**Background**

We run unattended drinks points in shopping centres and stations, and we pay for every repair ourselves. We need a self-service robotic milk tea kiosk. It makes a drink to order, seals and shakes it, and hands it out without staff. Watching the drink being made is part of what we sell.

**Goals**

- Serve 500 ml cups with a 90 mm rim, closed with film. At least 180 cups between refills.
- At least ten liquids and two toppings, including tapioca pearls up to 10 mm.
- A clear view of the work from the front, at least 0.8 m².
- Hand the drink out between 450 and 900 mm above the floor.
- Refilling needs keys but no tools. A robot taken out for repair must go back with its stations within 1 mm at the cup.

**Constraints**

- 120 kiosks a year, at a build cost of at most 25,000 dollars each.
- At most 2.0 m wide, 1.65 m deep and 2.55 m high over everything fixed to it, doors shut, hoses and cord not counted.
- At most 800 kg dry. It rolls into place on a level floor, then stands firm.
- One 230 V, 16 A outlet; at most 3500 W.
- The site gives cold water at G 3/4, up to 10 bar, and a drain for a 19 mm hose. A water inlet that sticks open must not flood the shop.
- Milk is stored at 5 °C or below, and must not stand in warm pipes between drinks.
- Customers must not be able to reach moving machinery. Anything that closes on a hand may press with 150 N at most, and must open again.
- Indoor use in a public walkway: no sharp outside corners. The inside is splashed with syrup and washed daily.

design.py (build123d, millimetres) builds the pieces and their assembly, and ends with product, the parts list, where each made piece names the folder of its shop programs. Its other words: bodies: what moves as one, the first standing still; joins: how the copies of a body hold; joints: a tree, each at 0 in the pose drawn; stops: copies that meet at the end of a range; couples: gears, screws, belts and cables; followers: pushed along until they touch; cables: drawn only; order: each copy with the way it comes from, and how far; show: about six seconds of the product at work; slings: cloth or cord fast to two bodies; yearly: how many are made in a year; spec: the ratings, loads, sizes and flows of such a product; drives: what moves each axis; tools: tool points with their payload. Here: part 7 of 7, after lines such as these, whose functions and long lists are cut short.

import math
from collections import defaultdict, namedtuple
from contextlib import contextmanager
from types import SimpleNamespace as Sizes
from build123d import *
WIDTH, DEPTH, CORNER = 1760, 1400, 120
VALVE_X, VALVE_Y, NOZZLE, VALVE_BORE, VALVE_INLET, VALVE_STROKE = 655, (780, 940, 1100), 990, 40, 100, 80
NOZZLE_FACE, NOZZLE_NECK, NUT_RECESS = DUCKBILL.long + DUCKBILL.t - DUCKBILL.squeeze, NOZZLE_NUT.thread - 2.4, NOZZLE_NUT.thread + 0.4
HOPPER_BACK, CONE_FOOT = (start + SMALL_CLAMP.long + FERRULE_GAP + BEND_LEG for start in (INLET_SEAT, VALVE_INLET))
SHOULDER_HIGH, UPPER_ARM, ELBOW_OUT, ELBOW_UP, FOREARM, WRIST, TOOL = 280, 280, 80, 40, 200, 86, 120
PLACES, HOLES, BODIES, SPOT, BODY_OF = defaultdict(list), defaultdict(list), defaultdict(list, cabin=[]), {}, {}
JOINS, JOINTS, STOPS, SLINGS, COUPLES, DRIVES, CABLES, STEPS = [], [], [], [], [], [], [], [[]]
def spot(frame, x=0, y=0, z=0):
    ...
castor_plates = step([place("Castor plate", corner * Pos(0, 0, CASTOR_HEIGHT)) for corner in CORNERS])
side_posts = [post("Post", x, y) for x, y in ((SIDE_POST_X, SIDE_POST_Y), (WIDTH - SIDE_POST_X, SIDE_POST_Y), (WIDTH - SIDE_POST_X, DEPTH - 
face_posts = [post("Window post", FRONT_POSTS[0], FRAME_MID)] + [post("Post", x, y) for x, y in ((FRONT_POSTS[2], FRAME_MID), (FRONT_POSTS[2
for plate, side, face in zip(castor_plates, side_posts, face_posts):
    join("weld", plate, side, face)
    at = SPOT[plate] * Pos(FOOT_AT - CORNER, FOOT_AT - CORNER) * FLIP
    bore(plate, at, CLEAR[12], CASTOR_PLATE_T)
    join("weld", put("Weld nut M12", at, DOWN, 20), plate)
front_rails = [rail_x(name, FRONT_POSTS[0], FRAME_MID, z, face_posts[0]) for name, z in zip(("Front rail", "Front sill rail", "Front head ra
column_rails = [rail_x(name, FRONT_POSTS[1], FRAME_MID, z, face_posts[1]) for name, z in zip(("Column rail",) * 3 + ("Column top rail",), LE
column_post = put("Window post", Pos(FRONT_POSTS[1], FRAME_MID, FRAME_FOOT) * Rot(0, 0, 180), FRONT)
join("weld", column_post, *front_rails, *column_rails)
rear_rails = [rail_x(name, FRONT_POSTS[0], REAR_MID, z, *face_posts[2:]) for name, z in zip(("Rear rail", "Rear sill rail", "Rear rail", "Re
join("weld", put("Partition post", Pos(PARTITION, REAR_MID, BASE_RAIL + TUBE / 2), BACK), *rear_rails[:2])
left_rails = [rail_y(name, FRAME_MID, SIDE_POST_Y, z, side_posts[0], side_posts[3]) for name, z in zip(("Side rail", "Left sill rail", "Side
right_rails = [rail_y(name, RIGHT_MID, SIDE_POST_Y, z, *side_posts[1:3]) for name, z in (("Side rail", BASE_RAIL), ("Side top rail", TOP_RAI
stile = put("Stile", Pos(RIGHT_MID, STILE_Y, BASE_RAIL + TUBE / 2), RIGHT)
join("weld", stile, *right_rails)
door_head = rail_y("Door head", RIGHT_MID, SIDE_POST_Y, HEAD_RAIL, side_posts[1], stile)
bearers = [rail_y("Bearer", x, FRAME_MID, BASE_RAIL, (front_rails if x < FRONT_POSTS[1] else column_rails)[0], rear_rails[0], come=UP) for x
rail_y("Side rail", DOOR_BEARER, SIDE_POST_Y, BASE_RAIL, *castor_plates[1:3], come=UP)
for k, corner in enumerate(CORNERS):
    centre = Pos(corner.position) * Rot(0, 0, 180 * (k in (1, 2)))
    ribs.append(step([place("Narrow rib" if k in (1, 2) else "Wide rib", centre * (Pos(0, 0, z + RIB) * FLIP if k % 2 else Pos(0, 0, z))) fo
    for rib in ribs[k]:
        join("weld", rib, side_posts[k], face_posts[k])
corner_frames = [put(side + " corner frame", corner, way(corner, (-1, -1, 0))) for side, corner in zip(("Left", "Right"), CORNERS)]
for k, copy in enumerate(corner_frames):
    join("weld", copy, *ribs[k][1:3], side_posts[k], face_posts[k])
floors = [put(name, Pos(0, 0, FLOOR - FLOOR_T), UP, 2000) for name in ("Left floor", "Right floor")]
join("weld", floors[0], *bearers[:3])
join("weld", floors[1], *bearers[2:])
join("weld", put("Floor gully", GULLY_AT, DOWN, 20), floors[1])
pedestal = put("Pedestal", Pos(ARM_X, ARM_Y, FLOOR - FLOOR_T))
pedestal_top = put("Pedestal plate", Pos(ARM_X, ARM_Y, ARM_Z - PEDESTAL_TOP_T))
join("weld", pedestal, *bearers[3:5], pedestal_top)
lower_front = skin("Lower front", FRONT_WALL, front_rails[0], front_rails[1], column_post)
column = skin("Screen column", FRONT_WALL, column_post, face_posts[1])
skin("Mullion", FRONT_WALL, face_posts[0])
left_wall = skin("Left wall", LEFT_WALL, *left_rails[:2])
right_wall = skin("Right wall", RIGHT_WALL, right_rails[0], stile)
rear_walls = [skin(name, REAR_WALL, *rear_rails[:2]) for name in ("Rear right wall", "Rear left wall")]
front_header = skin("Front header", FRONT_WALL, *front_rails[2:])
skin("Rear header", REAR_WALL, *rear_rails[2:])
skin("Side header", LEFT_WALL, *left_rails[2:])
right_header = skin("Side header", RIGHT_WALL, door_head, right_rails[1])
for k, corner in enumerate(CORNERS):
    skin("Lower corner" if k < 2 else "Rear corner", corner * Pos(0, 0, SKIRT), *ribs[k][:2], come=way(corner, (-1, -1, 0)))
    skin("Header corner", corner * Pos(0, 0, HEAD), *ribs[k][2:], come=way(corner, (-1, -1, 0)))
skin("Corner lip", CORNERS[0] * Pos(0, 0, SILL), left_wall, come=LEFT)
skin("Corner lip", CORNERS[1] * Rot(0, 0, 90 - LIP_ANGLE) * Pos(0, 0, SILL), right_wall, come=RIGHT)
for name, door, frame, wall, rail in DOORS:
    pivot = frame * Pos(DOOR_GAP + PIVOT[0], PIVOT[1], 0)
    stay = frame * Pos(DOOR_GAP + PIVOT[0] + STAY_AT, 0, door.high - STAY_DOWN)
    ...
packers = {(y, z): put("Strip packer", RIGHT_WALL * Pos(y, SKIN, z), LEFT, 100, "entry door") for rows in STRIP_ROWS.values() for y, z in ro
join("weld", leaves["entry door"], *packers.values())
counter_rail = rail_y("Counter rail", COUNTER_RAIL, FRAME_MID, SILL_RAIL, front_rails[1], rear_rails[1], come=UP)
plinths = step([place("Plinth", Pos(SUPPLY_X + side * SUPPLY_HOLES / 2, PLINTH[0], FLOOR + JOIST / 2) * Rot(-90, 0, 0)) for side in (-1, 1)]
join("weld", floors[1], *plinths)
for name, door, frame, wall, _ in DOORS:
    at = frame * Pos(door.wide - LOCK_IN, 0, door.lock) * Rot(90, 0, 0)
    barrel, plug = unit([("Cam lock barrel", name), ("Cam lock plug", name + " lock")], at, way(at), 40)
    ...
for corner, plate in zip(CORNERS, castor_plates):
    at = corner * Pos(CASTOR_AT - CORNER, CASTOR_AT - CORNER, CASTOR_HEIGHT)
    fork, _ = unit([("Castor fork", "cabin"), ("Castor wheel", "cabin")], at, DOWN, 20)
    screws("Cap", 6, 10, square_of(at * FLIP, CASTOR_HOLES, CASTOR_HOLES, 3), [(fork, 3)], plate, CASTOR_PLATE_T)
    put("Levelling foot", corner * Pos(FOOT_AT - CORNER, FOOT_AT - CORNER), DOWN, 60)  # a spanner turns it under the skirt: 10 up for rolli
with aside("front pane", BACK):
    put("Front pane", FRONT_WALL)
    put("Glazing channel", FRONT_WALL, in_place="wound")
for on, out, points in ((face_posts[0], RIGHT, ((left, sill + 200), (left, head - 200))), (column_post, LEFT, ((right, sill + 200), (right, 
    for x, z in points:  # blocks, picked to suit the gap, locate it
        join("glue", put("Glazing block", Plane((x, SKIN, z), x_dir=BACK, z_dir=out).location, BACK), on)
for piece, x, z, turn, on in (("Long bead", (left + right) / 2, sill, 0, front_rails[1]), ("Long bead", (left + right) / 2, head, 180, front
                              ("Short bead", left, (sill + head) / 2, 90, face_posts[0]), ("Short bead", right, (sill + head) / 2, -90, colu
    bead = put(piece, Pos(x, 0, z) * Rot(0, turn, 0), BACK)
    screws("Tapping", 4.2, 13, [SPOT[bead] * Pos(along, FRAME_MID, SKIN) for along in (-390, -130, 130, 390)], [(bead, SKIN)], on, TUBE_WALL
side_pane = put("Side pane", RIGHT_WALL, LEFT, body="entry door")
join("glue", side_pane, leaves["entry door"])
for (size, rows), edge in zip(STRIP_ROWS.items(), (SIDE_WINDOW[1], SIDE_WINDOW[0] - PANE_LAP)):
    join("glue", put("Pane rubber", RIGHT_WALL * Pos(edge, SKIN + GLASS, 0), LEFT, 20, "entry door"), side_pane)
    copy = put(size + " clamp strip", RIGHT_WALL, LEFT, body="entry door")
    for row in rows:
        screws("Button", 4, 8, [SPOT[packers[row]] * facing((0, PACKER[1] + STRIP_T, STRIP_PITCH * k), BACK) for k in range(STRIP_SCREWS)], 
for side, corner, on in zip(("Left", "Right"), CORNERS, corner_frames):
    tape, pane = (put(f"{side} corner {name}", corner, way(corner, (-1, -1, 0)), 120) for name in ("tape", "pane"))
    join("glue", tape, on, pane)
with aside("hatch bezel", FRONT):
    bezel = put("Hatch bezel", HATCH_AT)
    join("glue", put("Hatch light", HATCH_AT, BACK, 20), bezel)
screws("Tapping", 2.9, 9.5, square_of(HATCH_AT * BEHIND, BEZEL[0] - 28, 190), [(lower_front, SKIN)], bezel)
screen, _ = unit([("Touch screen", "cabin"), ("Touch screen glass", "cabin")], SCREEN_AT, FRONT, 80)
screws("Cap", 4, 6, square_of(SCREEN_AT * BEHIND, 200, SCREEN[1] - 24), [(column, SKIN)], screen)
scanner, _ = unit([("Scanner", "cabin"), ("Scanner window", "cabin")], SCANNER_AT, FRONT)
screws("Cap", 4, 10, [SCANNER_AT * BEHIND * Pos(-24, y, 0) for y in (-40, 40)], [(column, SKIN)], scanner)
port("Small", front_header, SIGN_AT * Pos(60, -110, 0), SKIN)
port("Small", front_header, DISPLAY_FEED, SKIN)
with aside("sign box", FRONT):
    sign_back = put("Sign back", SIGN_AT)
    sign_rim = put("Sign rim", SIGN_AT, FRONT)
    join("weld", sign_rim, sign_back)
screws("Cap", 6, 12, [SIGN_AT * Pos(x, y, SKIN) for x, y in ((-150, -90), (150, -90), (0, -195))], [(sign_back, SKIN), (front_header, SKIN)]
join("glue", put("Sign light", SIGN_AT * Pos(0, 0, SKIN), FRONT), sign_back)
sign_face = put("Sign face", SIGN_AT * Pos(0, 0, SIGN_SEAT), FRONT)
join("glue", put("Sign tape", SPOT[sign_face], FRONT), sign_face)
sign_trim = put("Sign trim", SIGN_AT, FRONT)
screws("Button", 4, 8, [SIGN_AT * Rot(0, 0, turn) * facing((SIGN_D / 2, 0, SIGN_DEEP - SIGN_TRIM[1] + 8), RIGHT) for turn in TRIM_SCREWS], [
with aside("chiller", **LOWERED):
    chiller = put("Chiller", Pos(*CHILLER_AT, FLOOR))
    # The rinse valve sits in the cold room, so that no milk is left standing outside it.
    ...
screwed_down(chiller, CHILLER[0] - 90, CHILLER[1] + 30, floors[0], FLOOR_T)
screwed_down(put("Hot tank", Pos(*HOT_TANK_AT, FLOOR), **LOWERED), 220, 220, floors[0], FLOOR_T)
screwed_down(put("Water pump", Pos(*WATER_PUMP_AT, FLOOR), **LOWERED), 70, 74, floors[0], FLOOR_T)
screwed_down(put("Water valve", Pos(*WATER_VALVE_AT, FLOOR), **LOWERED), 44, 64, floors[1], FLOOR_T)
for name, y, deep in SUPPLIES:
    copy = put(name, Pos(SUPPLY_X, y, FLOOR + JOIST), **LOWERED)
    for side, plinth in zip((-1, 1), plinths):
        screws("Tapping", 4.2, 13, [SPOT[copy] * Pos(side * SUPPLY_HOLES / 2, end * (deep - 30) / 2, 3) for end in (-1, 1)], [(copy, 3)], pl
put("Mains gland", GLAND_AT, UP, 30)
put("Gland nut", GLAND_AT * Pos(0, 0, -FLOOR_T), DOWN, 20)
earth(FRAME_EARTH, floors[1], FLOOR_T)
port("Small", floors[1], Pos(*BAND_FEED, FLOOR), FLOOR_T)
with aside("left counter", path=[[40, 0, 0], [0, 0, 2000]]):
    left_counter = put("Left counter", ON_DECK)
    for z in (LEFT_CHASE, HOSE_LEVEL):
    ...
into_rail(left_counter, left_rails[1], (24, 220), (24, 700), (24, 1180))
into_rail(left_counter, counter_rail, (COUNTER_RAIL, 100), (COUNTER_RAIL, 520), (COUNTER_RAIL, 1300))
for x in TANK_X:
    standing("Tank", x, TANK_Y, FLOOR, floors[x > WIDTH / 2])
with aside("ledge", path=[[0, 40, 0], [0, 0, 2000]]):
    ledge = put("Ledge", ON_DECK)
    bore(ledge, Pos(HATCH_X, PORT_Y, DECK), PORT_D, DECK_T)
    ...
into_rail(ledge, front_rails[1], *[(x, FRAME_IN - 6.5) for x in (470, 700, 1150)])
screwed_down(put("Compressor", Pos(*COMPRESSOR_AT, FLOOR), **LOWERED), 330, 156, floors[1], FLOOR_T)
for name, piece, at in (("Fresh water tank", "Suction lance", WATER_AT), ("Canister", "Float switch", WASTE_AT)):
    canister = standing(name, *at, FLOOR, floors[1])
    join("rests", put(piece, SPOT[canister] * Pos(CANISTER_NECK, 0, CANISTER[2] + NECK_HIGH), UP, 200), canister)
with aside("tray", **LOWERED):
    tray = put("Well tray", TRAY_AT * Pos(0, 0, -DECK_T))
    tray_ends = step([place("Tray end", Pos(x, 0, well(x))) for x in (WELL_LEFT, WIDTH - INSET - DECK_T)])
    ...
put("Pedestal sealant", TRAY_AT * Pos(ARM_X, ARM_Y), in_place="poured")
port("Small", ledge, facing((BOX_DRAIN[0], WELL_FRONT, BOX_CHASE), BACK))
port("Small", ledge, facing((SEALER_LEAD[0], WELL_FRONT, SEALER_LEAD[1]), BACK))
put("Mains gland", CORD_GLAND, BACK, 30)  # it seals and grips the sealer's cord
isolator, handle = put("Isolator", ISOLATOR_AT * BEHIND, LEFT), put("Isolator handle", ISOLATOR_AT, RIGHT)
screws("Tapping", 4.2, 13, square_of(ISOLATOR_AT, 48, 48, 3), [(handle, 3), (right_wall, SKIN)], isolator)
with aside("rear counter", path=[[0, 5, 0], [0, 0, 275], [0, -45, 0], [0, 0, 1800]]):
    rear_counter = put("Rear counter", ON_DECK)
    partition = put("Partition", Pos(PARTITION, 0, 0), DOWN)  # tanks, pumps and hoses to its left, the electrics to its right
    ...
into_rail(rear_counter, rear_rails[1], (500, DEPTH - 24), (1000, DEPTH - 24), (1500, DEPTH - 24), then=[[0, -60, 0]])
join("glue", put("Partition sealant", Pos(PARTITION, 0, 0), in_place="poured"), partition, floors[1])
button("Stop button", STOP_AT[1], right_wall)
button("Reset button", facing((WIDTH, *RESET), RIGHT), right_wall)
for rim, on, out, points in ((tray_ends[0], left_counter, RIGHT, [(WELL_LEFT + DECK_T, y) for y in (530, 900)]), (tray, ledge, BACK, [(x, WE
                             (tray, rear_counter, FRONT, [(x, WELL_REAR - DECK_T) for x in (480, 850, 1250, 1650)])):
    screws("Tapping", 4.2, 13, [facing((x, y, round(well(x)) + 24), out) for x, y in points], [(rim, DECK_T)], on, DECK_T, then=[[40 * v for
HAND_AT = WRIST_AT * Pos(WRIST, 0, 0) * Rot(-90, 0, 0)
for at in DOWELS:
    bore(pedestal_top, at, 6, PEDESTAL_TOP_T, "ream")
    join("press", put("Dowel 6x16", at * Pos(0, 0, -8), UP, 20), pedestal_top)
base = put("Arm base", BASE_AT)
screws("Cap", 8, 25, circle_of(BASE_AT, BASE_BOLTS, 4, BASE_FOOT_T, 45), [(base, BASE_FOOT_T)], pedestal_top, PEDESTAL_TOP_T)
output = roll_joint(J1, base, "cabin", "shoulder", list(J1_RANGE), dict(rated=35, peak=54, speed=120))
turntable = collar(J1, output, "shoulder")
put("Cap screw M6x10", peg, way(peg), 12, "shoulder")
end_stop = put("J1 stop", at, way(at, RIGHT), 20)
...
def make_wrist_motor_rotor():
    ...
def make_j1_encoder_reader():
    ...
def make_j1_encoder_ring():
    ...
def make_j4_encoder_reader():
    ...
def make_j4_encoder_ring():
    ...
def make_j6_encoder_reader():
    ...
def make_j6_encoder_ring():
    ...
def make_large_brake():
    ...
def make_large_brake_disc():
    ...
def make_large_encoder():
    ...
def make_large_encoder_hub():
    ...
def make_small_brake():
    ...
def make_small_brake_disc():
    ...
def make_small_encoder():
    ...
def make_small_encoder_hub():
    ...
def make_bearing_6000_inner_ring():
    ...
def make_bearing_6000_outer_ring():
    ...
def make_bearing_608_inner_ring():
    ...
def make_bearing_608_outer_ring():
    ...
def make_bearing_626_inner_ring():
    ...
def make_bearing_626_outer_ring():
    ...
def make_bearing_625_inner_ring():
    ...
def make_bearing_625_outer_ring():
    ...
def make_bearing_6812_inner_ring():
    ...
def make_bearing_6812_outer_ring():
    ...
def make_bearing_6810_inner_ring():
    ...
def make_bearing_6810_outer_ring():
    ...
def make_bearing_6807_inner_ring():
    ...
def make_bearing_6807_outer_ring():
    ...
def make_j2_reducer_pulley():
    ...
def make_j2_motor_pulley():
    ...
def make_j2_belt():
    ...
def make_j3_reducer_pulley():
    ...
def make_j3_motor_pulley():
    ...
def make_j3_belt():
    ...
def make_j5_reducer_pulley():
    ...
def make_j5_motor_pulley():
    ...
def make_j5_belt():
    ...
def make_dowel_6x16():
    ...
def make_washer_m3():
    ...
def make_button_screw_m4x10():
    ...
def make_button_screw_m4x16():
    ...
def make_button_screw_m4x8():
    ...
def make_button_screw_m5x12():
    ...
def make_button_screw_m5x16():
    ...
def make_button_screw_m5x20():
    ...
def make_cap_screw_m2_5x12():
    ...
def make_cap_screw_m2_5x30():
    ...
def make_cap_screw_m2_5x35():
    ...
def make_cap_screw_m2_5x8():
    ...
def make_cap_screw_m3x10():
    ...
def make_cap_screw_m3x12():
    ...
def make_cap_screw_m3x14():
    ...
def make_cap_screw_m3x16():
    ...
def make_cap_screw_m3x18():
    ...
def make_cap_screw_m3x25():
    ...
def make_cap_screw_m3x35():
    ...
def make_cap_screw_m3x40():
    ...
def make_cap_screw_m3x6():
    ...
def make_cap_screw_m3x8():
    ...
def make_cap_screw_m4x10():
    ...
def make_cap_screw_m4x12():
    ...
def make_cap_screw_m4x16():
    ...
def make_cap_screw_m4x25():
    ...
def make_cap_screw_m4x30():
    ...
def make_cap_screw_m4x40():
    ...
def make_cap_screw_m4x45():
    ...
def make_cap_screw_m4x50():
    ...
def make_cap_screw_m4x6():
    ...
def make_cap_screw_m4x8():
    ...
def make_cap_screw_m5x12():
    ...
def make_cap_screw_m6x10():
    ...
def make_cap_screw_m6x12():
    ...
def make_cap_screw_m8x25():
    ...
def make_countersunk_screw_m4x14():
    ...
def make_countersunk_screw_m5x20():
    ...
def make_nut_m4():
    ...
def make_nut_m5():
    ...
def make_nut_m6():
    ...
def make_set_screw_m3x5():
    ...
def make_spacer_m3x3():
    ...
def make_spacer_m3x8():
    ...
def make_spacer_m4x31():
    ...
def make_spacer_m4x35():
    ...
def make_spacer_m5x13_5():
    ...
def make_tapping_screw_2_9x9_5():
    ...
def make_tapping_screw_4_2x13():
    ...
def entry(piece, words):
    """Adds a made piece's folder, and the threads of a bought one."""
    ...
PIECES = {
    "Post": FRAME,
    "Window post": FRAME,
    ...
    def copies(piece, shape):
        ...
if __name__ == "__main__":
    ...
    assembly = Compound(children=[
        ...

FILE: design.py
        *copies("Long rack prop", make_long_rack_prop()),  # Long rack prop
        *copies("Short rack prop", make_short_rack_prop()),  # Short rack prop
        *copies("Pedestal", make_pedestal()),  # Pedestal
        *copies("Pedestal plate", make_pedestal_plate()),  # Pedestal plate
        *copies("Castor plate", make_castor_plate()),  # Castor plate
        *copies("Keeper", make_keeper()),  # Keeper
        *copies("Stay eye", make_stay_eye()),  # Stay eye
        *copies("Short stay lug", make_short_stay_lug()),  # Short stay lug
        *copies("Long stay lug", make_long_stay_lug()),  # Long stay lug
        *copies("Door stay", make_door_stay()),  # Door stay
        *copies("Entry door stay", make_entry_door_stay()),  # Entry door stay
        *copies("Wide rib", make_wide_rib()),  # Wide rib
        *copies("Narrow rib", make_narrow_rib()),  # Narrow rib
        *copies("Left floor", make_left_floor()),  # Left floor
        *copies("Right floor", make_right_floor()),  # Right floor
        *copies("Lower front", make_lower_front()),  # Lower front
        *copies("Screen column", make_screen_column()),  # Screen column
        *copies("Mullion", make_mullion()),  # Mullion
        *copies("Left wall", make_left_wall()),  # Left wall
        *copies("Right wall", make_right_wall()),  # Right wall
        *copies("Rear right wall", make_rear_right_wall()),  # Rear right wall
        *copies("Rear left wall", make_rear_left_wall()),  # Rear left wall
        *copies("Front header", make_front_header()),  # Front header
        *copies("Rear header", make_rear_header()),  # Rear header
        *copies("Side header", make_side_header()),  # Side header
        *copies("Lower corner", make_lower_corner()),  # Lower corner
        *copies("Rear corner", make_rear_corner()),  # Rear corner
        *copies("Header corner", make_header_corner()),  # Header corner
        *copies("Corner lip", make_corner_lip()),  # Corner lip
        *copies("Left corner pane", make_left_corner_pane()),  # Left corner pane
        *copies("Right corner pane", make_right_corner_pane()),  # Right corner pane
        *copies("Left corner tape", make_left_corner_tape()),  # Left corner tape
        *copies("Right corner tape", make_right_corner_tape()),  # Right corner tape
        *copies("Left corner frame", make_left_corner_frame()),  # Left corner frame
        *copies("Right corner frame", make_right_corner_frame()),  # Right corner frame
        *copies("Front pane", make_front_pane()),  # Front pane
        *copies("Glazing channel", make_glazing_channel()),  # Glazing channel
        *copies("Glazing block", make_glazing_block()),  # Glazing block
        *copies("Long bead", make_long_bead()),  # Long bead
        *copies("Short bead", make_short_bead()),  # Short bead
        *copies("Side pane", make_side_pane()),  # Side pane
        *copies("Pane rubber", make_pane_rubber()),  # Pane rubber
        *copies("Strip packer", make_strip_packer()),  # Strip packer
        *copies("Wide clamp strip", make_wide_clamp_strip()),  # Wide clamp strip
        *copies("Narrow clamp strip", make_narrow_clamp_strip()),  # Narrow clamp strip
        *copies("Service panel", make_service_panel()),  # Service panel
        *copies("Roof", make_roof()),  # Roof
        *copies("Left ceiling", make_left_ceiling()),  # Left ceiling
        *copies("Right ceiling", make_right_ceiling()),  # Right ceiling
        *copies("Upper door", make_upper_door()),  # Upper door
        *copies("Lower door", make_lower_door()),  # Lower door
        *copies("Rear door", make_rear_door()),  # Rear door
        *copies("Tank door", make_tank_door()),  # Tank door
        *copies("Entry door", make_entry_door()),  # Entry door
        *copies("Pivot hinge pin", make_pivot_hinge_pin()),  # Pivot hinge pin
        *copies("Pivot hinge socket", make_pivot_hinge_socket()),  # Pivot hinge socket
        *copies("Cam lock barrel", make_cam_lock_barrel()),  # Cam lock barrel
        *copies("Cam lock plug", make_cam_lock_plug()),  # Cam lock plug
        *copies("Cam lock nut", make_cam_lock_nut()),  # Cam lock nut
        *copies("Lock cam", make_lock_cam()),  # Lock cam
        *copies("Fan", make_fan()),  # Fan

        *copies("Fan guard", make_fan_guard()),  # Fan guard
        *copies("Door switch", make_door_switch()),  # Door switch
        *copies("Door magnet", make_door_magnet()),  # Door magnet
        *copies("Switch post", make_switch_post()),  # Switch post
        *copies("Switch tab", make_switch_tab()),  # Switch tab
        *copies("Castor fork", make_castor_fork()),  # Castor fork
        *copies("Castor wheel", make_castor_wheel()),  # Castor wheel
        *copies("Levelling foot", make_levelling_foot()),  # Levelling foot
        *copies("Weld nut M12", make_weld_nut_m12()),  # Weld nut M12
        *copies("Light band", make_light_band()),  # Light band
        *copies("Hatch bezel", make_hatch_bezel()),  # Hatch bezel
        *copies("Hatch light", make_hatch_light()),  # Hatch light
        *copies("Touch screen", make_touch_screen()),  # Touch screen
        *copies("Touch screen glass", make_touch_screen_glass()),  # Touch screen glass
        *copies("Scanner", make_scanner()),  # Scanner
        *copies("Scanner window", make_scanner_window()),  # Scanner window
        *copies("Sign back", make_sign_back()),  # Sign back
        *copies("Sign rim", make_sign_rim()),  # Sign rim
        *copies("Sign face", make_sign_face()),  # Sign face
        *copies("Sign tape", make_sign_tape()),  # Sign tape
        *copies("Sign trim", make_sign_trim()),  # Sign trim
        *copies("Sign light", make_sign_light()),  # Sign light
        *copies("Ceiling lamp", make_ceiling_lamp()),  # Ceiling lamp
        *copies("Display", make_display()),  # Display
        *copies("Display glass", make_display_glass()),  # Display glass
        *copies("Display frame", make_display_frame()),  # Display frame
        *copies("Display hanger", make_display_hanger()),  # Display hanger
        *copies("Left counter", make_left_counter()),  # Left counter
        *copies("Ledge", make_ledge()),  # Ledge
        *copies("Rear counter", make_rear_counter()),  # Rear counter
        *copies("Partition", make_partition()),  # Partition
        *copies("Partition sealant", make_partition_sealant()),  # Partition sealant
        *copies("Well tray", make_well_tray()),  # Well tray
        *copies("Tray end", make_tray_end()),  # Tray end
        *copies("Pedestal sealant", make_pedestal_sealant()),  # Pedestal sealant
        *copies("Pickup box", make_pickup_box()),  # Pickup box
        *copies("Pickup side", make_pickup_side()),  # Pickup side
        *copies("Pickup floor", make_pickup_floor()),  # Pickup floor
        *copies("Drain nipple", make_drain_nipple()),  # Drain nipple
        *copies("Mast", make_mast()),  # Mast
        *copies("Guide rail", make_guide_rail()),  # Guide rail
        *copies("Guide carriage", make_guide_carriage()),  # Guide carriage
        *copies("Carrier", make_carrier()),  # Carrier
        *copies("Lead screw motor", make_lead_screw_motor()),  # Lead screw motor
        *copies("Lead screw", make_lead_screw()),  # Lead screw
        *copies("Lead screw nut", make_lead_screw_nut()),  # Lead screw nut
        *copies("Lift paddle", make_lift_paddle()),  # Lift paddle
        *copies("Shutter", make_shutter()),  # Shutter
        *copies("Sensing edge", make_sensing_edge()),  # Sensing edge
        *copies("Shutter guide", make_shutter_guide()),  # Shutter guide
        *copies("Cup sensor", make_cup_sensor()),  # Cup sensor
        *copies("Limit sensor", make_limit_sensor()),  # Limit sensor
        *copies("Tube sensor", make_tube_sensor()),  # Tube sensor
        *copies("Chiller", make_chiller()),  # Chiller
        *copies("Chiller door", make_chiller_door()),  # Chiller door
        *copies("Rinse valve", make_rinse_valve()),  # Rinse valve
        *copies("Milk probe", make_milk_probe()),  # Milk probe
        *copies("Hot tank", make_hot_tank()),  # Hot tank
        *copies("Water pump", make_water_pump()),  # Water pump
        *copies("Compressor", make_compressor()),  # Compressor
        *copies("Water valve", make_water_valve()),  # Water valve
        *copies("Canister", make_canister()),  # Canister
        *copies("Fresh water tank", make_fresh_water_tank()),  # Fresh water tank
        *copies("Floor gully", make_floor_gully()),  # Floor gully
        *copies("Suction lance", make_suction_lance()),  # Suction lance
        *copies("Float switch", make_float_switch()),  # Float switch
        *copies("Tank", make_tank()),  # Tank
        *copies("Syrup bin", make_syrup_bin()),  # Syrup bin
        *copies("48 V supply", make_48_v_supply()),  # 48 V supply
        *copies("24 V supply", make_24_v_supply()),  # 24 V supply
        *copies("Mains gland", make_mains_gland()),  # Mains gland
        *copies("Gland nut", make_gland_nut()),  # Gland nut
        *copies("Gland weld nut", make_gland_weld_nut()),  # Gland weld nut
        *copies("Stop button", make_stop_button()),  # Stop button
        *copies("Stop button nut", make_stop_button_nut()),  # Stop button nut
        *copies("Reset button", make_reset_button()),  # Reset button
        *copies("Dosing pump", make_dosing_pump()),  # Dosing pump
        *copies("Button panel", make_button_panel()),  # Button panel
        *copies("Button caps", make_button_caps()),  # Button caps
        *copies("Ice maker", make_ice_maker()),  # Ice maker
        *copies("Sealer", make_sealer()),  # Sealer
        *copies("Sealer reels", make_sealer_reels()),  # Sealer reels
        *copies("Sealer tray", make_sealer_tray()),  # Sealer tray
        *copies("Sealer lifter", make_sealer_lifter()),  # Sealer lifter
        *copies("Sealer stand", make_sealer_stand()),  # Sealer stand
        *copies("Urn", make_urn()),  # Urn
        *copies("Urn foot", make_urn_foot()),  # Urn foot
        *copies("Urn lid", make_urn_lid()),  # Urn lid
        *copies("Urn bail", make_urn_bail()),  # Urn bail
        *copies("Drive board", make_drive_board()),  # Drive board
        *copies("Kiosk board", make_kiosk_board()),  # Kiosk board
        *copies("Electrical plate", make_electrical_plate()),  # Electrical plate
        *copies("DIN rail", make_din_rail()),  # DIN rail
        *copies("Isolator", make_isolator()),  # Isolator
        *copies("Isolator handle", make_isolator_handle()),  # Isolator handle
        *copies("Leakage breaker", make_leakage_breaker()),  # Leakage breaker
        *copies("Breaker", make_breaker()),  # Breaker
        *copies("Contactor", make_contactor()),  # Contactor
        *copies("Sealer contactor", make_sealer_contactor()),  # Sealer contactor
        *copies("Inrush limiter", make_inrush_limiter()),  # Inrush limiter
        *copies("Hatch relay", make_hatch_relay()),  # Hatch relay
        *copies("Safety relay", make_safety_relay()),  # Safety relay
        *copies("Terminals", make_terminals()),  # Terminals
        *copies("Brake chopper", make_brake_chopper()),  # Brake chopper
        *copies("Earth lug", make_earth_lug()),  # Earth lug
        *copies("Spring washer M5", make_spring_washer_m5()),  # Spring washer M5
        *copies("Lead grommet", make_lead_grommet()),  # Lead grommet
        *copies("Motor plug", make_motor_plug()),  # Motor plug
        *copies("Hose bush", make_hose_bush()),  # Hose bush
        *copies("Cable duct", make_cable_duct()),  # Cable duct
        *copies("Large grommet", make_large_grommet()),  # Large grommet
        *copies("Small grommet", make_small_grommet()),  # Small grommet
        *copies("Air manifold", make_air_manifold()),  # Air manifold
        *copies("Spout", make_spout()),  # Spout
        *copies("Spout bar", make_spout_bar()),  # Spout bar
        *copies("Spout tie", make_spout_tie()),  # Spout tie
        *copies("Drip tray", make_drip_tray()),  # Drip tray
        *copies("Small ferrule", make_small_ferrule()),  # Small ferrule
        *copies("Large ferrule", make_large_ferrule()),  # Large ferrule
        *copies("Small clamp", make_small_clamp()),  # Small clamp
        *copies("Small clamp jaw", make_small_clamp_jaw()),  # Small clamp jaw
        *copies("Large clamp", make_large_clamp()),  # Large clamp
        *copies("Large clamp jaw", make_large_clamp_jaw()),  # Large clamp jaw
        *copies("Small clamp gasket", make_small_clamp_gasket()),  # Small clamp gasket
        *copies("Large clamp gasket", make_large_clamp_gasket()),  # Large clamp gasket
        *copies("Feed bend", make_feed_bend()),  # Feed bend
        *copies("Hopper", make_hopper()),  # Hopper
        *copies("Hopper cone", make_hopper_cone()),  # Hopper cone
        *copies("Hopper lid", make_hopper_lid()),  # Hopper lid
        *copies("Hopper rack", make_hopper_rack()),  # Hopper rack
        *copies("Valve body", make_valve_body()),  # Valve body
        *copies("Nozzle", make_nozzle()),  # Nozzle
        *copies("Nozzle nut", make_nozzle_nut()),  # Nozzle nut
        *copies("Duckbill", make_duckbill()),  # Duckbill
        *copies("Plunger", make_plunger()),  # Plunger
        *copies("Plunger seal", make_plunger_seal()),  # Plunger seal
        *copies("Nozzle seal", make_nozzle_seal()),  # Nozzle seal
        *copies("Air cylinder", make_air_cylinder()),  # Air cylinder
        *copies("Air cylinder rod", make_air_cylinder_rod()),  # Air cylinder rod
        *copies("Dropper shelf", make_dropper_shelf()),  # Dropper shelf
        *copies("Sensor bracket", make_sensor_bracket()),  # Sensor bracket
        *copies("Dropper lid", make_dropper_lid()),  # Dropper lid
        *copies("Driven cam", make_driven_cam()),  # Driven cam
        *copies("Idle cam", make_idle_cam()),  # Idle cam
        *copies("Cam hub", make_cam_hub()),  # Cam hub
        *copies("Ring gear", make_ring_gear()),  # Ring gear
        *copies("Magazine socket", make_magazine_socket()),  # Magazine socket
        *copies("Magazine", make_magazine()),  # Magazine
        *copies("Cup", make_cup()),  # Cup
        *copies("Cup stack", make_cup_stack()),  # Cup stack
        *copies("Gear motor", make_gear_motor()),  # Gear motor
        *copies("Gear motor shaft", make_gear_motor_shaft()),  # Gear motor shaft
        *copies("Shoulder", make_shoulder()),  # Shoulder
        *copies("Upper arm", make_upper_arm()),  # Upper arm
        *copies("Elbow", make_elbow()),  # Elbow
        *copies("Forearm", make_forearm()),  # Forearm
        *copies("Wrist", make_wrist()),  # Wrist
        *copies("Shoulder cover", make_shoulder_cover()),  # Shoulder cover
        *copies("Upper arm cover", make_upper_arm_cover()),  # Upper arm cover
        *copies("Forearm cover", make_forearm_cover()),  # Forearm cover
        *copies("Shoulder cover gasket", make_shoulder_cover_gasket()),  # Shoulder cover gasket
        *copies("Upper arm cover gasket", make_upper_arm_cover_gasket()),  # Upper arm cover gasket
        *copies("Forearm cover gasket", make_forearm_cover_gasket()),  # Forearm cover gasket
        *copies("J2 face seal", make_j2_face_seal()),  # J2 face seal
        *copies("J3 face seal", make_j3_face_seal()),  # J3 face seal
        *copies("J5 face seal", make_j5_face_seal()),  # J5 face seal
        *copies("Elbow cap", make_elbow_cap()),  # Elbow cap
        *copies("Arm base", make_arm_base()),  # Arm base
        *copies("J1 stop", make_j1_stop()),  # J1 stop
        *copies("J1 motor can", make_j1_motor_can()),  # J1 motor can
        *copies("J4 motor can", make_j4_motor_can()),  # J4 motor can
        *copies("J6 motor can", make_j6_motor_can()),  # J6 motor can
        *copies("J1 rotor hub", make_j1_rotor_hub()),  # J1 rotor hub
        *copies("J4 rotor hub", make_j4_rotor_hub()),  # J4 rotor hub
        *copies("J6 rotor hub", make_j6_rotor_hub()),  # J6 rotor hub
        *copies("J1 collar", make_j1_collar()),  # J1 collar
        *copies("J4 collar", make_j4_collar()),  # J4 collar
        *copies("J1 cable liner", make_j1_cable_liner()),  # J1 cable liner
        *copies("J4 cable liner", make_j4_cable_liner()),  # J4 cable liner
        *copies("J2 trunnion", make_j2_trunnion()),  # J2 trunnion
        *copies("J3 trunnion", make_j3_trunnion()),  # J3 trunnion
        *copies("J5 trunnion", make_j5_trunnion()),  # J5 trunnion
        *copies("Large motor can", make_large_motor_can()),  # Large motor can
        *copies("Small motor can", make_small_motor_can()),  # Small motor can
        *copies("Large end shield", make_large_end_shield()),  # Large end shield
        *copies("Small end shield", make_small_end_shield()),  # Small end shield
        *copies("Large motor shaft", make_large_motor_shaft()),  # Large motor shaft
        *copies("Small motor shaft", make_small_motor_shaft()),  # Small motor shaft
        *copies("Tool flange", make_tool_flange()),  # Tool flange
        *copies("Gripper plate", make_gripper_plate()),  # Gripper plate
        *copies("Gripper", make_gripper()),  # Gripper
        *copies("Left finger", make_left_finger()),  # Left finger
        *copies("Right finger", make_right_finger()),  # Right finger
        *copies("Jaw", make_jaw()),  # Jaw
        *copies("J1 and J3 reducer housing", make_j1_and_j3_reducer_housing()),  # J1 and J3 reducer housing
        *copies("J1 and J3 reducer output", make_j1_and_j3_reducer_output()),  # J1 and J3 reducer output
        *copies("J1 and J3 reducer input", make_j1_and_j3_reducer_input()),  # J1 and J3 reducer input
        *copies("J2 reducer housing", make_j2_reducer_housing()),  # J2 reducer housing
        *copies("J2 reducer output", make_j2_reducer_output()),  # J2 reducer output
        *copies("J2 reducer input", make_j2_reducer_input()),  # J2 reducer input
        *copies("J4 reducer housing", make_j4_reducer_housing()),  # J4 reducer housing
        *copies("J4 reducer output", make_j4_reducer_output()),  # J4 reducer output
        *copies("J4 reducer input", make_j4_reducer_input()),  # J4 reducer input
        *copies("J5 reducer housing", make_j5_reducer_housing()),  # J5 reducer housing
        *copies("J5 reducer output", make_j5_reducer_output()),  # J5 reducer output
        *copies("J5 reducer input", make_j5_reducer_input()),  # J5 reducer input
        *copies("J6 reducer housing", make_j6_reducer_housing()),  # J6 reducer housing
        *copies("J6 reducer output", make_j6_reducer_output()),  # J6 reducer output
        *copies("J6 reducer input", make_j6_reducer_input()),  # J6 reducer input
        *copies("J1 motor stator", make_j1_motor_stator()),  # J1 motor stator
        *copies("J1 motor windings", make_j1_motor_windings()),  # J1 motor windings
        *copies("J1 motor rotor", make_j1_motor_rotor()),  # J1 motor rotor
        *copies("Pitch motor stator", make_pitch_motor_stator()),  # Pitch motor stator
        *copies("Pitch motor windings", make_pitch_motor_windings()),  # Pitch motor windings
        *copies("Pitch motor rotor", make_pitch_motor_rotor()),  # Pitch motor rotor
        *copies("J4 motor stator", make_j4_motor_stator()),  # J4 motor stator
        *copies("J4 motor windings", make_j4_motor_windings()),  # J4 motor windings
        *copies("J4 motor rotor", make_j4_motor_rotor()),  # J4 motor rotor
        *copies("Wrist motor stator", make_wrist_motor_stator()),  # Wrist motor stator
        *copies("Wrist motor windings", make_wrist_motor_windings()),  # Wrist motor windings
        *copies("Wrist motor rotor", make_wrist_motor_rotor()),  # Wrist motor rotor
        *copies("J1 encoder reader", make_j1_encoder_reader()),  # J1 encoder reader
        *copies("J1 encoder ring", make_j1_encoder_ring()),  # J1 encoder ring
        *copies("J4 encoder reader", make_j4_encoder_reader()),  # J4 encoder reader
        *copies("J4 encoder ring", make_j4_encoder_ring()),  # J4 encoder ring
        *copies("J6 encoder reader", make_j6_encoder_reader()),  # J6 encoder reader
        *copies("J6 encoder ring", make_j6_encoder_ring()),  # J6 encoder ring
        *copies("Large brake", make_large_brake()),  # Large brake
        *copies("Large brake disc", make_large_brake_disc()),  # Large brake disc
        *copies("Large encoder", make_large_encoder()),  # Large encoder
        *copies("Large encoder hub", make_large_encoder_hub()),  # Large encoder hub
        *copies("Small brake", make_small_brake()),  # Small brake
        *copies("Small brake disc", make_small_brake_disc()),  # Small brake disc
        *copies("Small encoder", make_small_encoder()),  # Small encoder
        *copies("Small encoder hub", make_small_encoder_hub()),  # Small encoder hub
        *copies("Bearing 6000 inner ring", make_bearing_6000_inner_ring()),  # Bearing 6000 inner ring
        *copies("Bearing 6000 outer ring", make_bearing_6000_outer_ring()),  # Bearing 6000 outer ring
        *copies("Bearing 608 inner ring", make_bearing_608_inner_ring()),  # Bearing 608 inner ring
        *copies("Bearing 608 outer ring", make_bearing_608_outer_ring()),  # Bearing 608 outer ring
        *copies("Bearing 626 inner ring", make_bearing_626_inner_ring()),  # Bearing 626 inner ring
        *copies("Bearing 626 outer ring", make_bearing_626_outer_ring()),  # Bearing 626 outer ring
        *copies("Bearing 625 inner ring", make_bearing_625_inner_ring()),  # Bearing 625 inner ring
        *copies("Bearing 625 outer ring", make_bearing_625_outer_ring()),  # Bearing 625 outer ring
        *copies("Bearing 6812 inner ring", make_bearing_6812_inner_ring()),  # Bearing 6812 inner ring
        *copies("Bearing 6812 outer ring", make_bearing_6812_outer_ring()),  # Bearing 6812 outer ring
        *copies("Bearing 6810 inner ring", make_bearing_6810_inner_ring()),  # Bearing 6810 inner ring
        *copies("Bearing 6810 outer ring", make_bearing_6810_outer_ring()),  # Bearing 6810 outer ring
        *copies("Bearing 6807 inner ring", make_bearing_6807_inner_ring()),  # Bearing 6807 inner ring
        *copies("Bearing 6807 outer ring", make_bearing_6807_outer_ring()),  # Bearing 6807 outer ring
        *copies("J2 reducer pulley", make_j2_reducer_pulley()),  # J2 reducer pulley
        *copies("J2 motor pulley", make_j2_motor_pulley()),  # J2 motor pulley
        *copies("J2 belt", make_j2_belt()),  # J2 belt
        *copies("J3 reducer pulley", make_j3_reducer_pulley()),  # J3 reducer pulley
        *copies("J3 motor pulley", make_j3_motor_pulley()),  # J3 motor pulley
        *copies("J3 belt", make_j3_belt()),  # J3 belt
        *copies("J5 reducer pulley", make_j5_reducer_pulley()),  # J5 reducer pulley
        *copies("J5 motor pulley", make_j5_motor_pulley()),  # J5 motor pulley
        *copies("J5 belt", make_j5_belt()),  # J5 belt
        *copies("Dowel 6x16", make_dowel_6x16()),  # Dowel 6x16
        *copies("Washer M3", make_washer_m3()),  # Washer M3
        *copies("Button screw M4x10", make_button_screw_m4x10()),  # Button screw M4x10
        *copies("Button screw M4x16", make_button_screw_m4x16()),  # Button screw M4x16
        *copies("Button screw M4x8", make_button_screw_m4x8()),  # Button screw M4x8
        *copies("Button screw M5x12", make_button_screw_m5x12()),  # Button screw M5x12
        *copies("Button screw M5x16", make_button_screw_m5x16()),  # Button screw M5x16
        *copies("Button screw M5x20", make_button_screw_m5x20()),  # Button screw M5x20
        *copies("Cap screw M2.5x12", make_cap_screw_m2_5x12()),  # Cap screw M2.5x12
        *copies("Cap screw M2.5x30", make_cap_screw_m2_5x30()),  # Cap screw M2.5x30
        *copies("Cap screw M2.5x35", make_cap_screw_m2_5x35()),  # Cap screw M2.5x35
        *copies("Cap screw M2.5x8", make_cap_screw_m2_5x8()),  # Cap screw M2.5x8
        *copies("Cap screw M3x10", make_cap_screw_m3x10()),  # Cap screw M3x10
        *copies("Cap screw M3x12", make_cap_screw_m3x12()),  # Cap screw M3x12
        *copies("Cap screw M3x14", make_cap_screw_m3x14()),  # Cap screw M3x14
        *copies("Cap screw M3x16", make_cap_screw_m3x16()),  # Cap screw M3x16
        *copies("Cap screw M3x18", make_cap_screw_m3x18()),  # Cap screw M3x18
        *copies("Cap screw M3x25", make_cap_screw_m3x25()),  # Cap screw M3x25
        *copies("Cap screw M3x35", make_cap_screw_m3x35()),  # Cap screw M3x35
        *copies("Cap screw M3x40", make_cap_screw_m3x40()),  # Cap screw M3x40
        *copies("Cap screw M3x6", make_cap_screw_m3x6()),  # Cap screw M3x6
        *copies("Cap screw M3x8", make_cap_screw_m3x8()),  # Cap screw M3x8
        *copies("Cap screw M4x10", make_cap_screw_m4x10()),  # Cap screw M4x10
        *copies("Cap screw M4x12", make_cap_screw_m4x12()),  # Cap screw M4x12
        *copies("Cap screw M4x16", make_cap_screw_m4x16()),  # Cap screw M4x16
        *copies("Cap screw M4x25", make_cap_screw_m4x25()),  # Cap screw M4x25
        *copies("Cap screw M4x30", make_cap_screw_m4x30()),  # Cap screw M4x30
        *copies("Cap screw M4x40", make_cap_screw_m4x40()),  # Cap screw M4x40
        *copies("Cap screw M4x45", make_cap_screw_m4x45()),  # Cap screw M4x45
        *copies("Cap screw M4x50", make_cap_screw_m4x50()),  # Cap screw M4x50
        *copies("Cap screw M4x6", make_cap_screw_m4x6()),  # Cap screw M4x6
        *copies("Cap screw M4x8", make_cap_screw_m4x8()),  # Cap screw M4x8
        *copies("Cap screw M5x12", make_cap_screw_m5x12()),  # Cap screw M5x12
        *copies("Cap screw M6x10", make_cap_screw_m6x10()),  # Cap screw M6x10
        *copies("Cap screw M6x12", make_cap_screw_m6x12()),  # Cap screw M6x12
        *copies("Cap screw M8x25", make_cap_screw_m8x25()),  # Cap screw M8x25
        *copies("Countersunk screw M4x14", make_countersunk_screw_m4x14()),  # Countersunk screw M4x14
        *copies("Countersunk screw M5x20", make_countersunk_screw_m5x20()),  # Countersunk screw M5x20
        *copies("Nut M4", make_nut_m4()),  # Nut M4
        *copies("Nut M5", make_nut_m5()),  # Nut M5
        *copies("Nut M6", make_nut_m6()),  # Nut M6
        *copies("Set screw M3x5", make_set_screw_m3x5()),  # Set screw M3x5
        *copies("Spacer M3x3", make_spacer_m3x3()),  # Spacer M3x3
        *copies("Spacer M3x8", make_spacer_m3x8()),  # Spacer M3x8
        *copies("Spacer M4x31", make_spacer_m4x31()),  # Spacer M4x31
        *copies("Spacer M4x35", make_spacer_m4x35()),  # Spacer M4x35
        *copies("Spacer M5x13.5", make_spacer_m5x13_5()),  # Spacer M5x13.5
        *copies("Tapping screw 2.9x9.5", make_tapping_screw_2_9x9_5()),  # Tapping screw 2.9x9.5
        *copies("Tapping screw 4.2x13", make_tapping_screw_4_2x13()),  # Tapping screw 4.2x13
    ])

product = {
    "name": "Robotic milk tea kiosk",
    "yearly": 120,
    "pieces": {piece: entry(piece, words) for piece, words in PIECES.items()},

    "bodies": dict(BODIES),
    "joins": JOINS,
    "joints": JOINTS,
    "stops": STOPS,
    "followers": FOLLOWERS,
    "slings": SLINGS,
    "couples": COUPLES,
    "drives": DRIVES,
    "tools": [{"on": "Gripper-1", "at": spot(HAND_AT, TOOL), "payload_kg": 1.2}],
    # 230 V 16 A: cord, isolator (its handle is outside, on the right wall), leakage breaker, then a breaker each for the two supplies and the display; the hot tank; chiller and ice maker;
    #   the sealer, through a contactor of its own; the compressor. Floor and plate are earthed.
    # 48 V 21 A: its supply, two contactors in series, the inrush limiter, the brake chopper, and a 5 mm lead to each drive board (8 A fuse, 6 A peak from the bus, 8.5 A a phase).
    #   Drive board n runs axis Jn. A bundle takes the three phases and the brake (J2, J3, J5; held at half duty) to the motor's plug, and a screened cable takes BiSS and 5 V to the encoder's socket.
    #   Every encoder counts its turns without power. The bus cable brings each board CAN, permanent 24 V for its logic, and the hatch relay's GO, from which alone its gate drivers and brake are fed.
    # 24 V 21 A: its supply, the terminals, both relays and the kiosk board (12 A fuse), which makes 5 V and 3.3 V and has a plug and a cable for each of these:
    #   on SAFE, the 24 V behind the safety relay: pumps 1 to 12, dropper motors 1 to 3, water pump, water valve and rinse valve (low-side switches); lift and shutter (A4988); the air valves; the sealer's start input;
    #   always on: the four fans; the ice maker's start input; keypad (I2C); touch screen (RS-232), which feeds the scanner by USB; the two bands, hatch light, sign and ceiling lamp;
    #   inputs: cup sensors 1 to 4, pinch sensor, sensing edge, two limit sensors each of lift and shutter, tube sensors 1 to 12, fresh water low and high, waste full, the milk probe (1-Wire).
    #   The plugs of the sensing edge, the safety relay and the hatch relay each have a key of their own, and fit no other socket.
    # Two stop buttons (one outside, one inside the entry door) and the five door switches go to the safety relay. It cuts SAFE and the sealer's contactor at once; the drives brake all six axes under power,
    #   and after 0.5 s both contactors drop and the brakes fall in. It closes again only on the reset button outside, and only if the three mirror contacts show that no contactor has welded.
    # The shutter's switch goes to the hatch relay: while the hatch is open GO is off, so the arm has no torque and stands on its brakes, and no contactor has to switch.
    #   The sensing edge turns the shutter's driver off by wire, and the controller then opens the shutter again.
    # Water: main, valve, fresh water tank (an air gap), pump, then the float valves of hot tank and ice maker; melt water, the spouts' drips and spills in the hatch run to the waste canister.
    #   If the valve sticks open, its 5 l/min go down the tank's standpipe and through the floor's gully to the drain of the premises.
    # Milk: tank, rinse valve (both in the chiller), pump 1, spout 1. Ten minutes after the last milk drink the valve changes to the hot tank, and pump 1 sends 120 ml, twice what the line holds, into the drip tray;
    #   before the next one it pumps that water out. Milk drinks go off the menu until staff clear it if the probe reads over 5 C for 30 minutes or is silent, or if a rinse was missed.
    #   For the daily wash, the dip tubes are stood in a bucket and their keys pressed; the pumps run once the doors are shut. Each hose has a clamp or a push-in fitting at its ends
    "cables": CABLES,
    "order": STEPS[0],
    "show": SHOW,
    "spec": {"size": [WIDTH, DEPTH, None], "grams": 710000, "volts": 230, "watts": 3500,
             "flows": [{"of": "topping in syrup", "bar": 0.05, "in": spot(VALVE_AT[0], -HOPPER_BACK, 0, CONE_FOOT), "out": spot(VALVE_AT[0], z=NOZZLE_FACE + 2), "open": {"valve 1": VALVE_STROKE}, "shut": {"valve 1": 0}, "bore": 20}]},
}
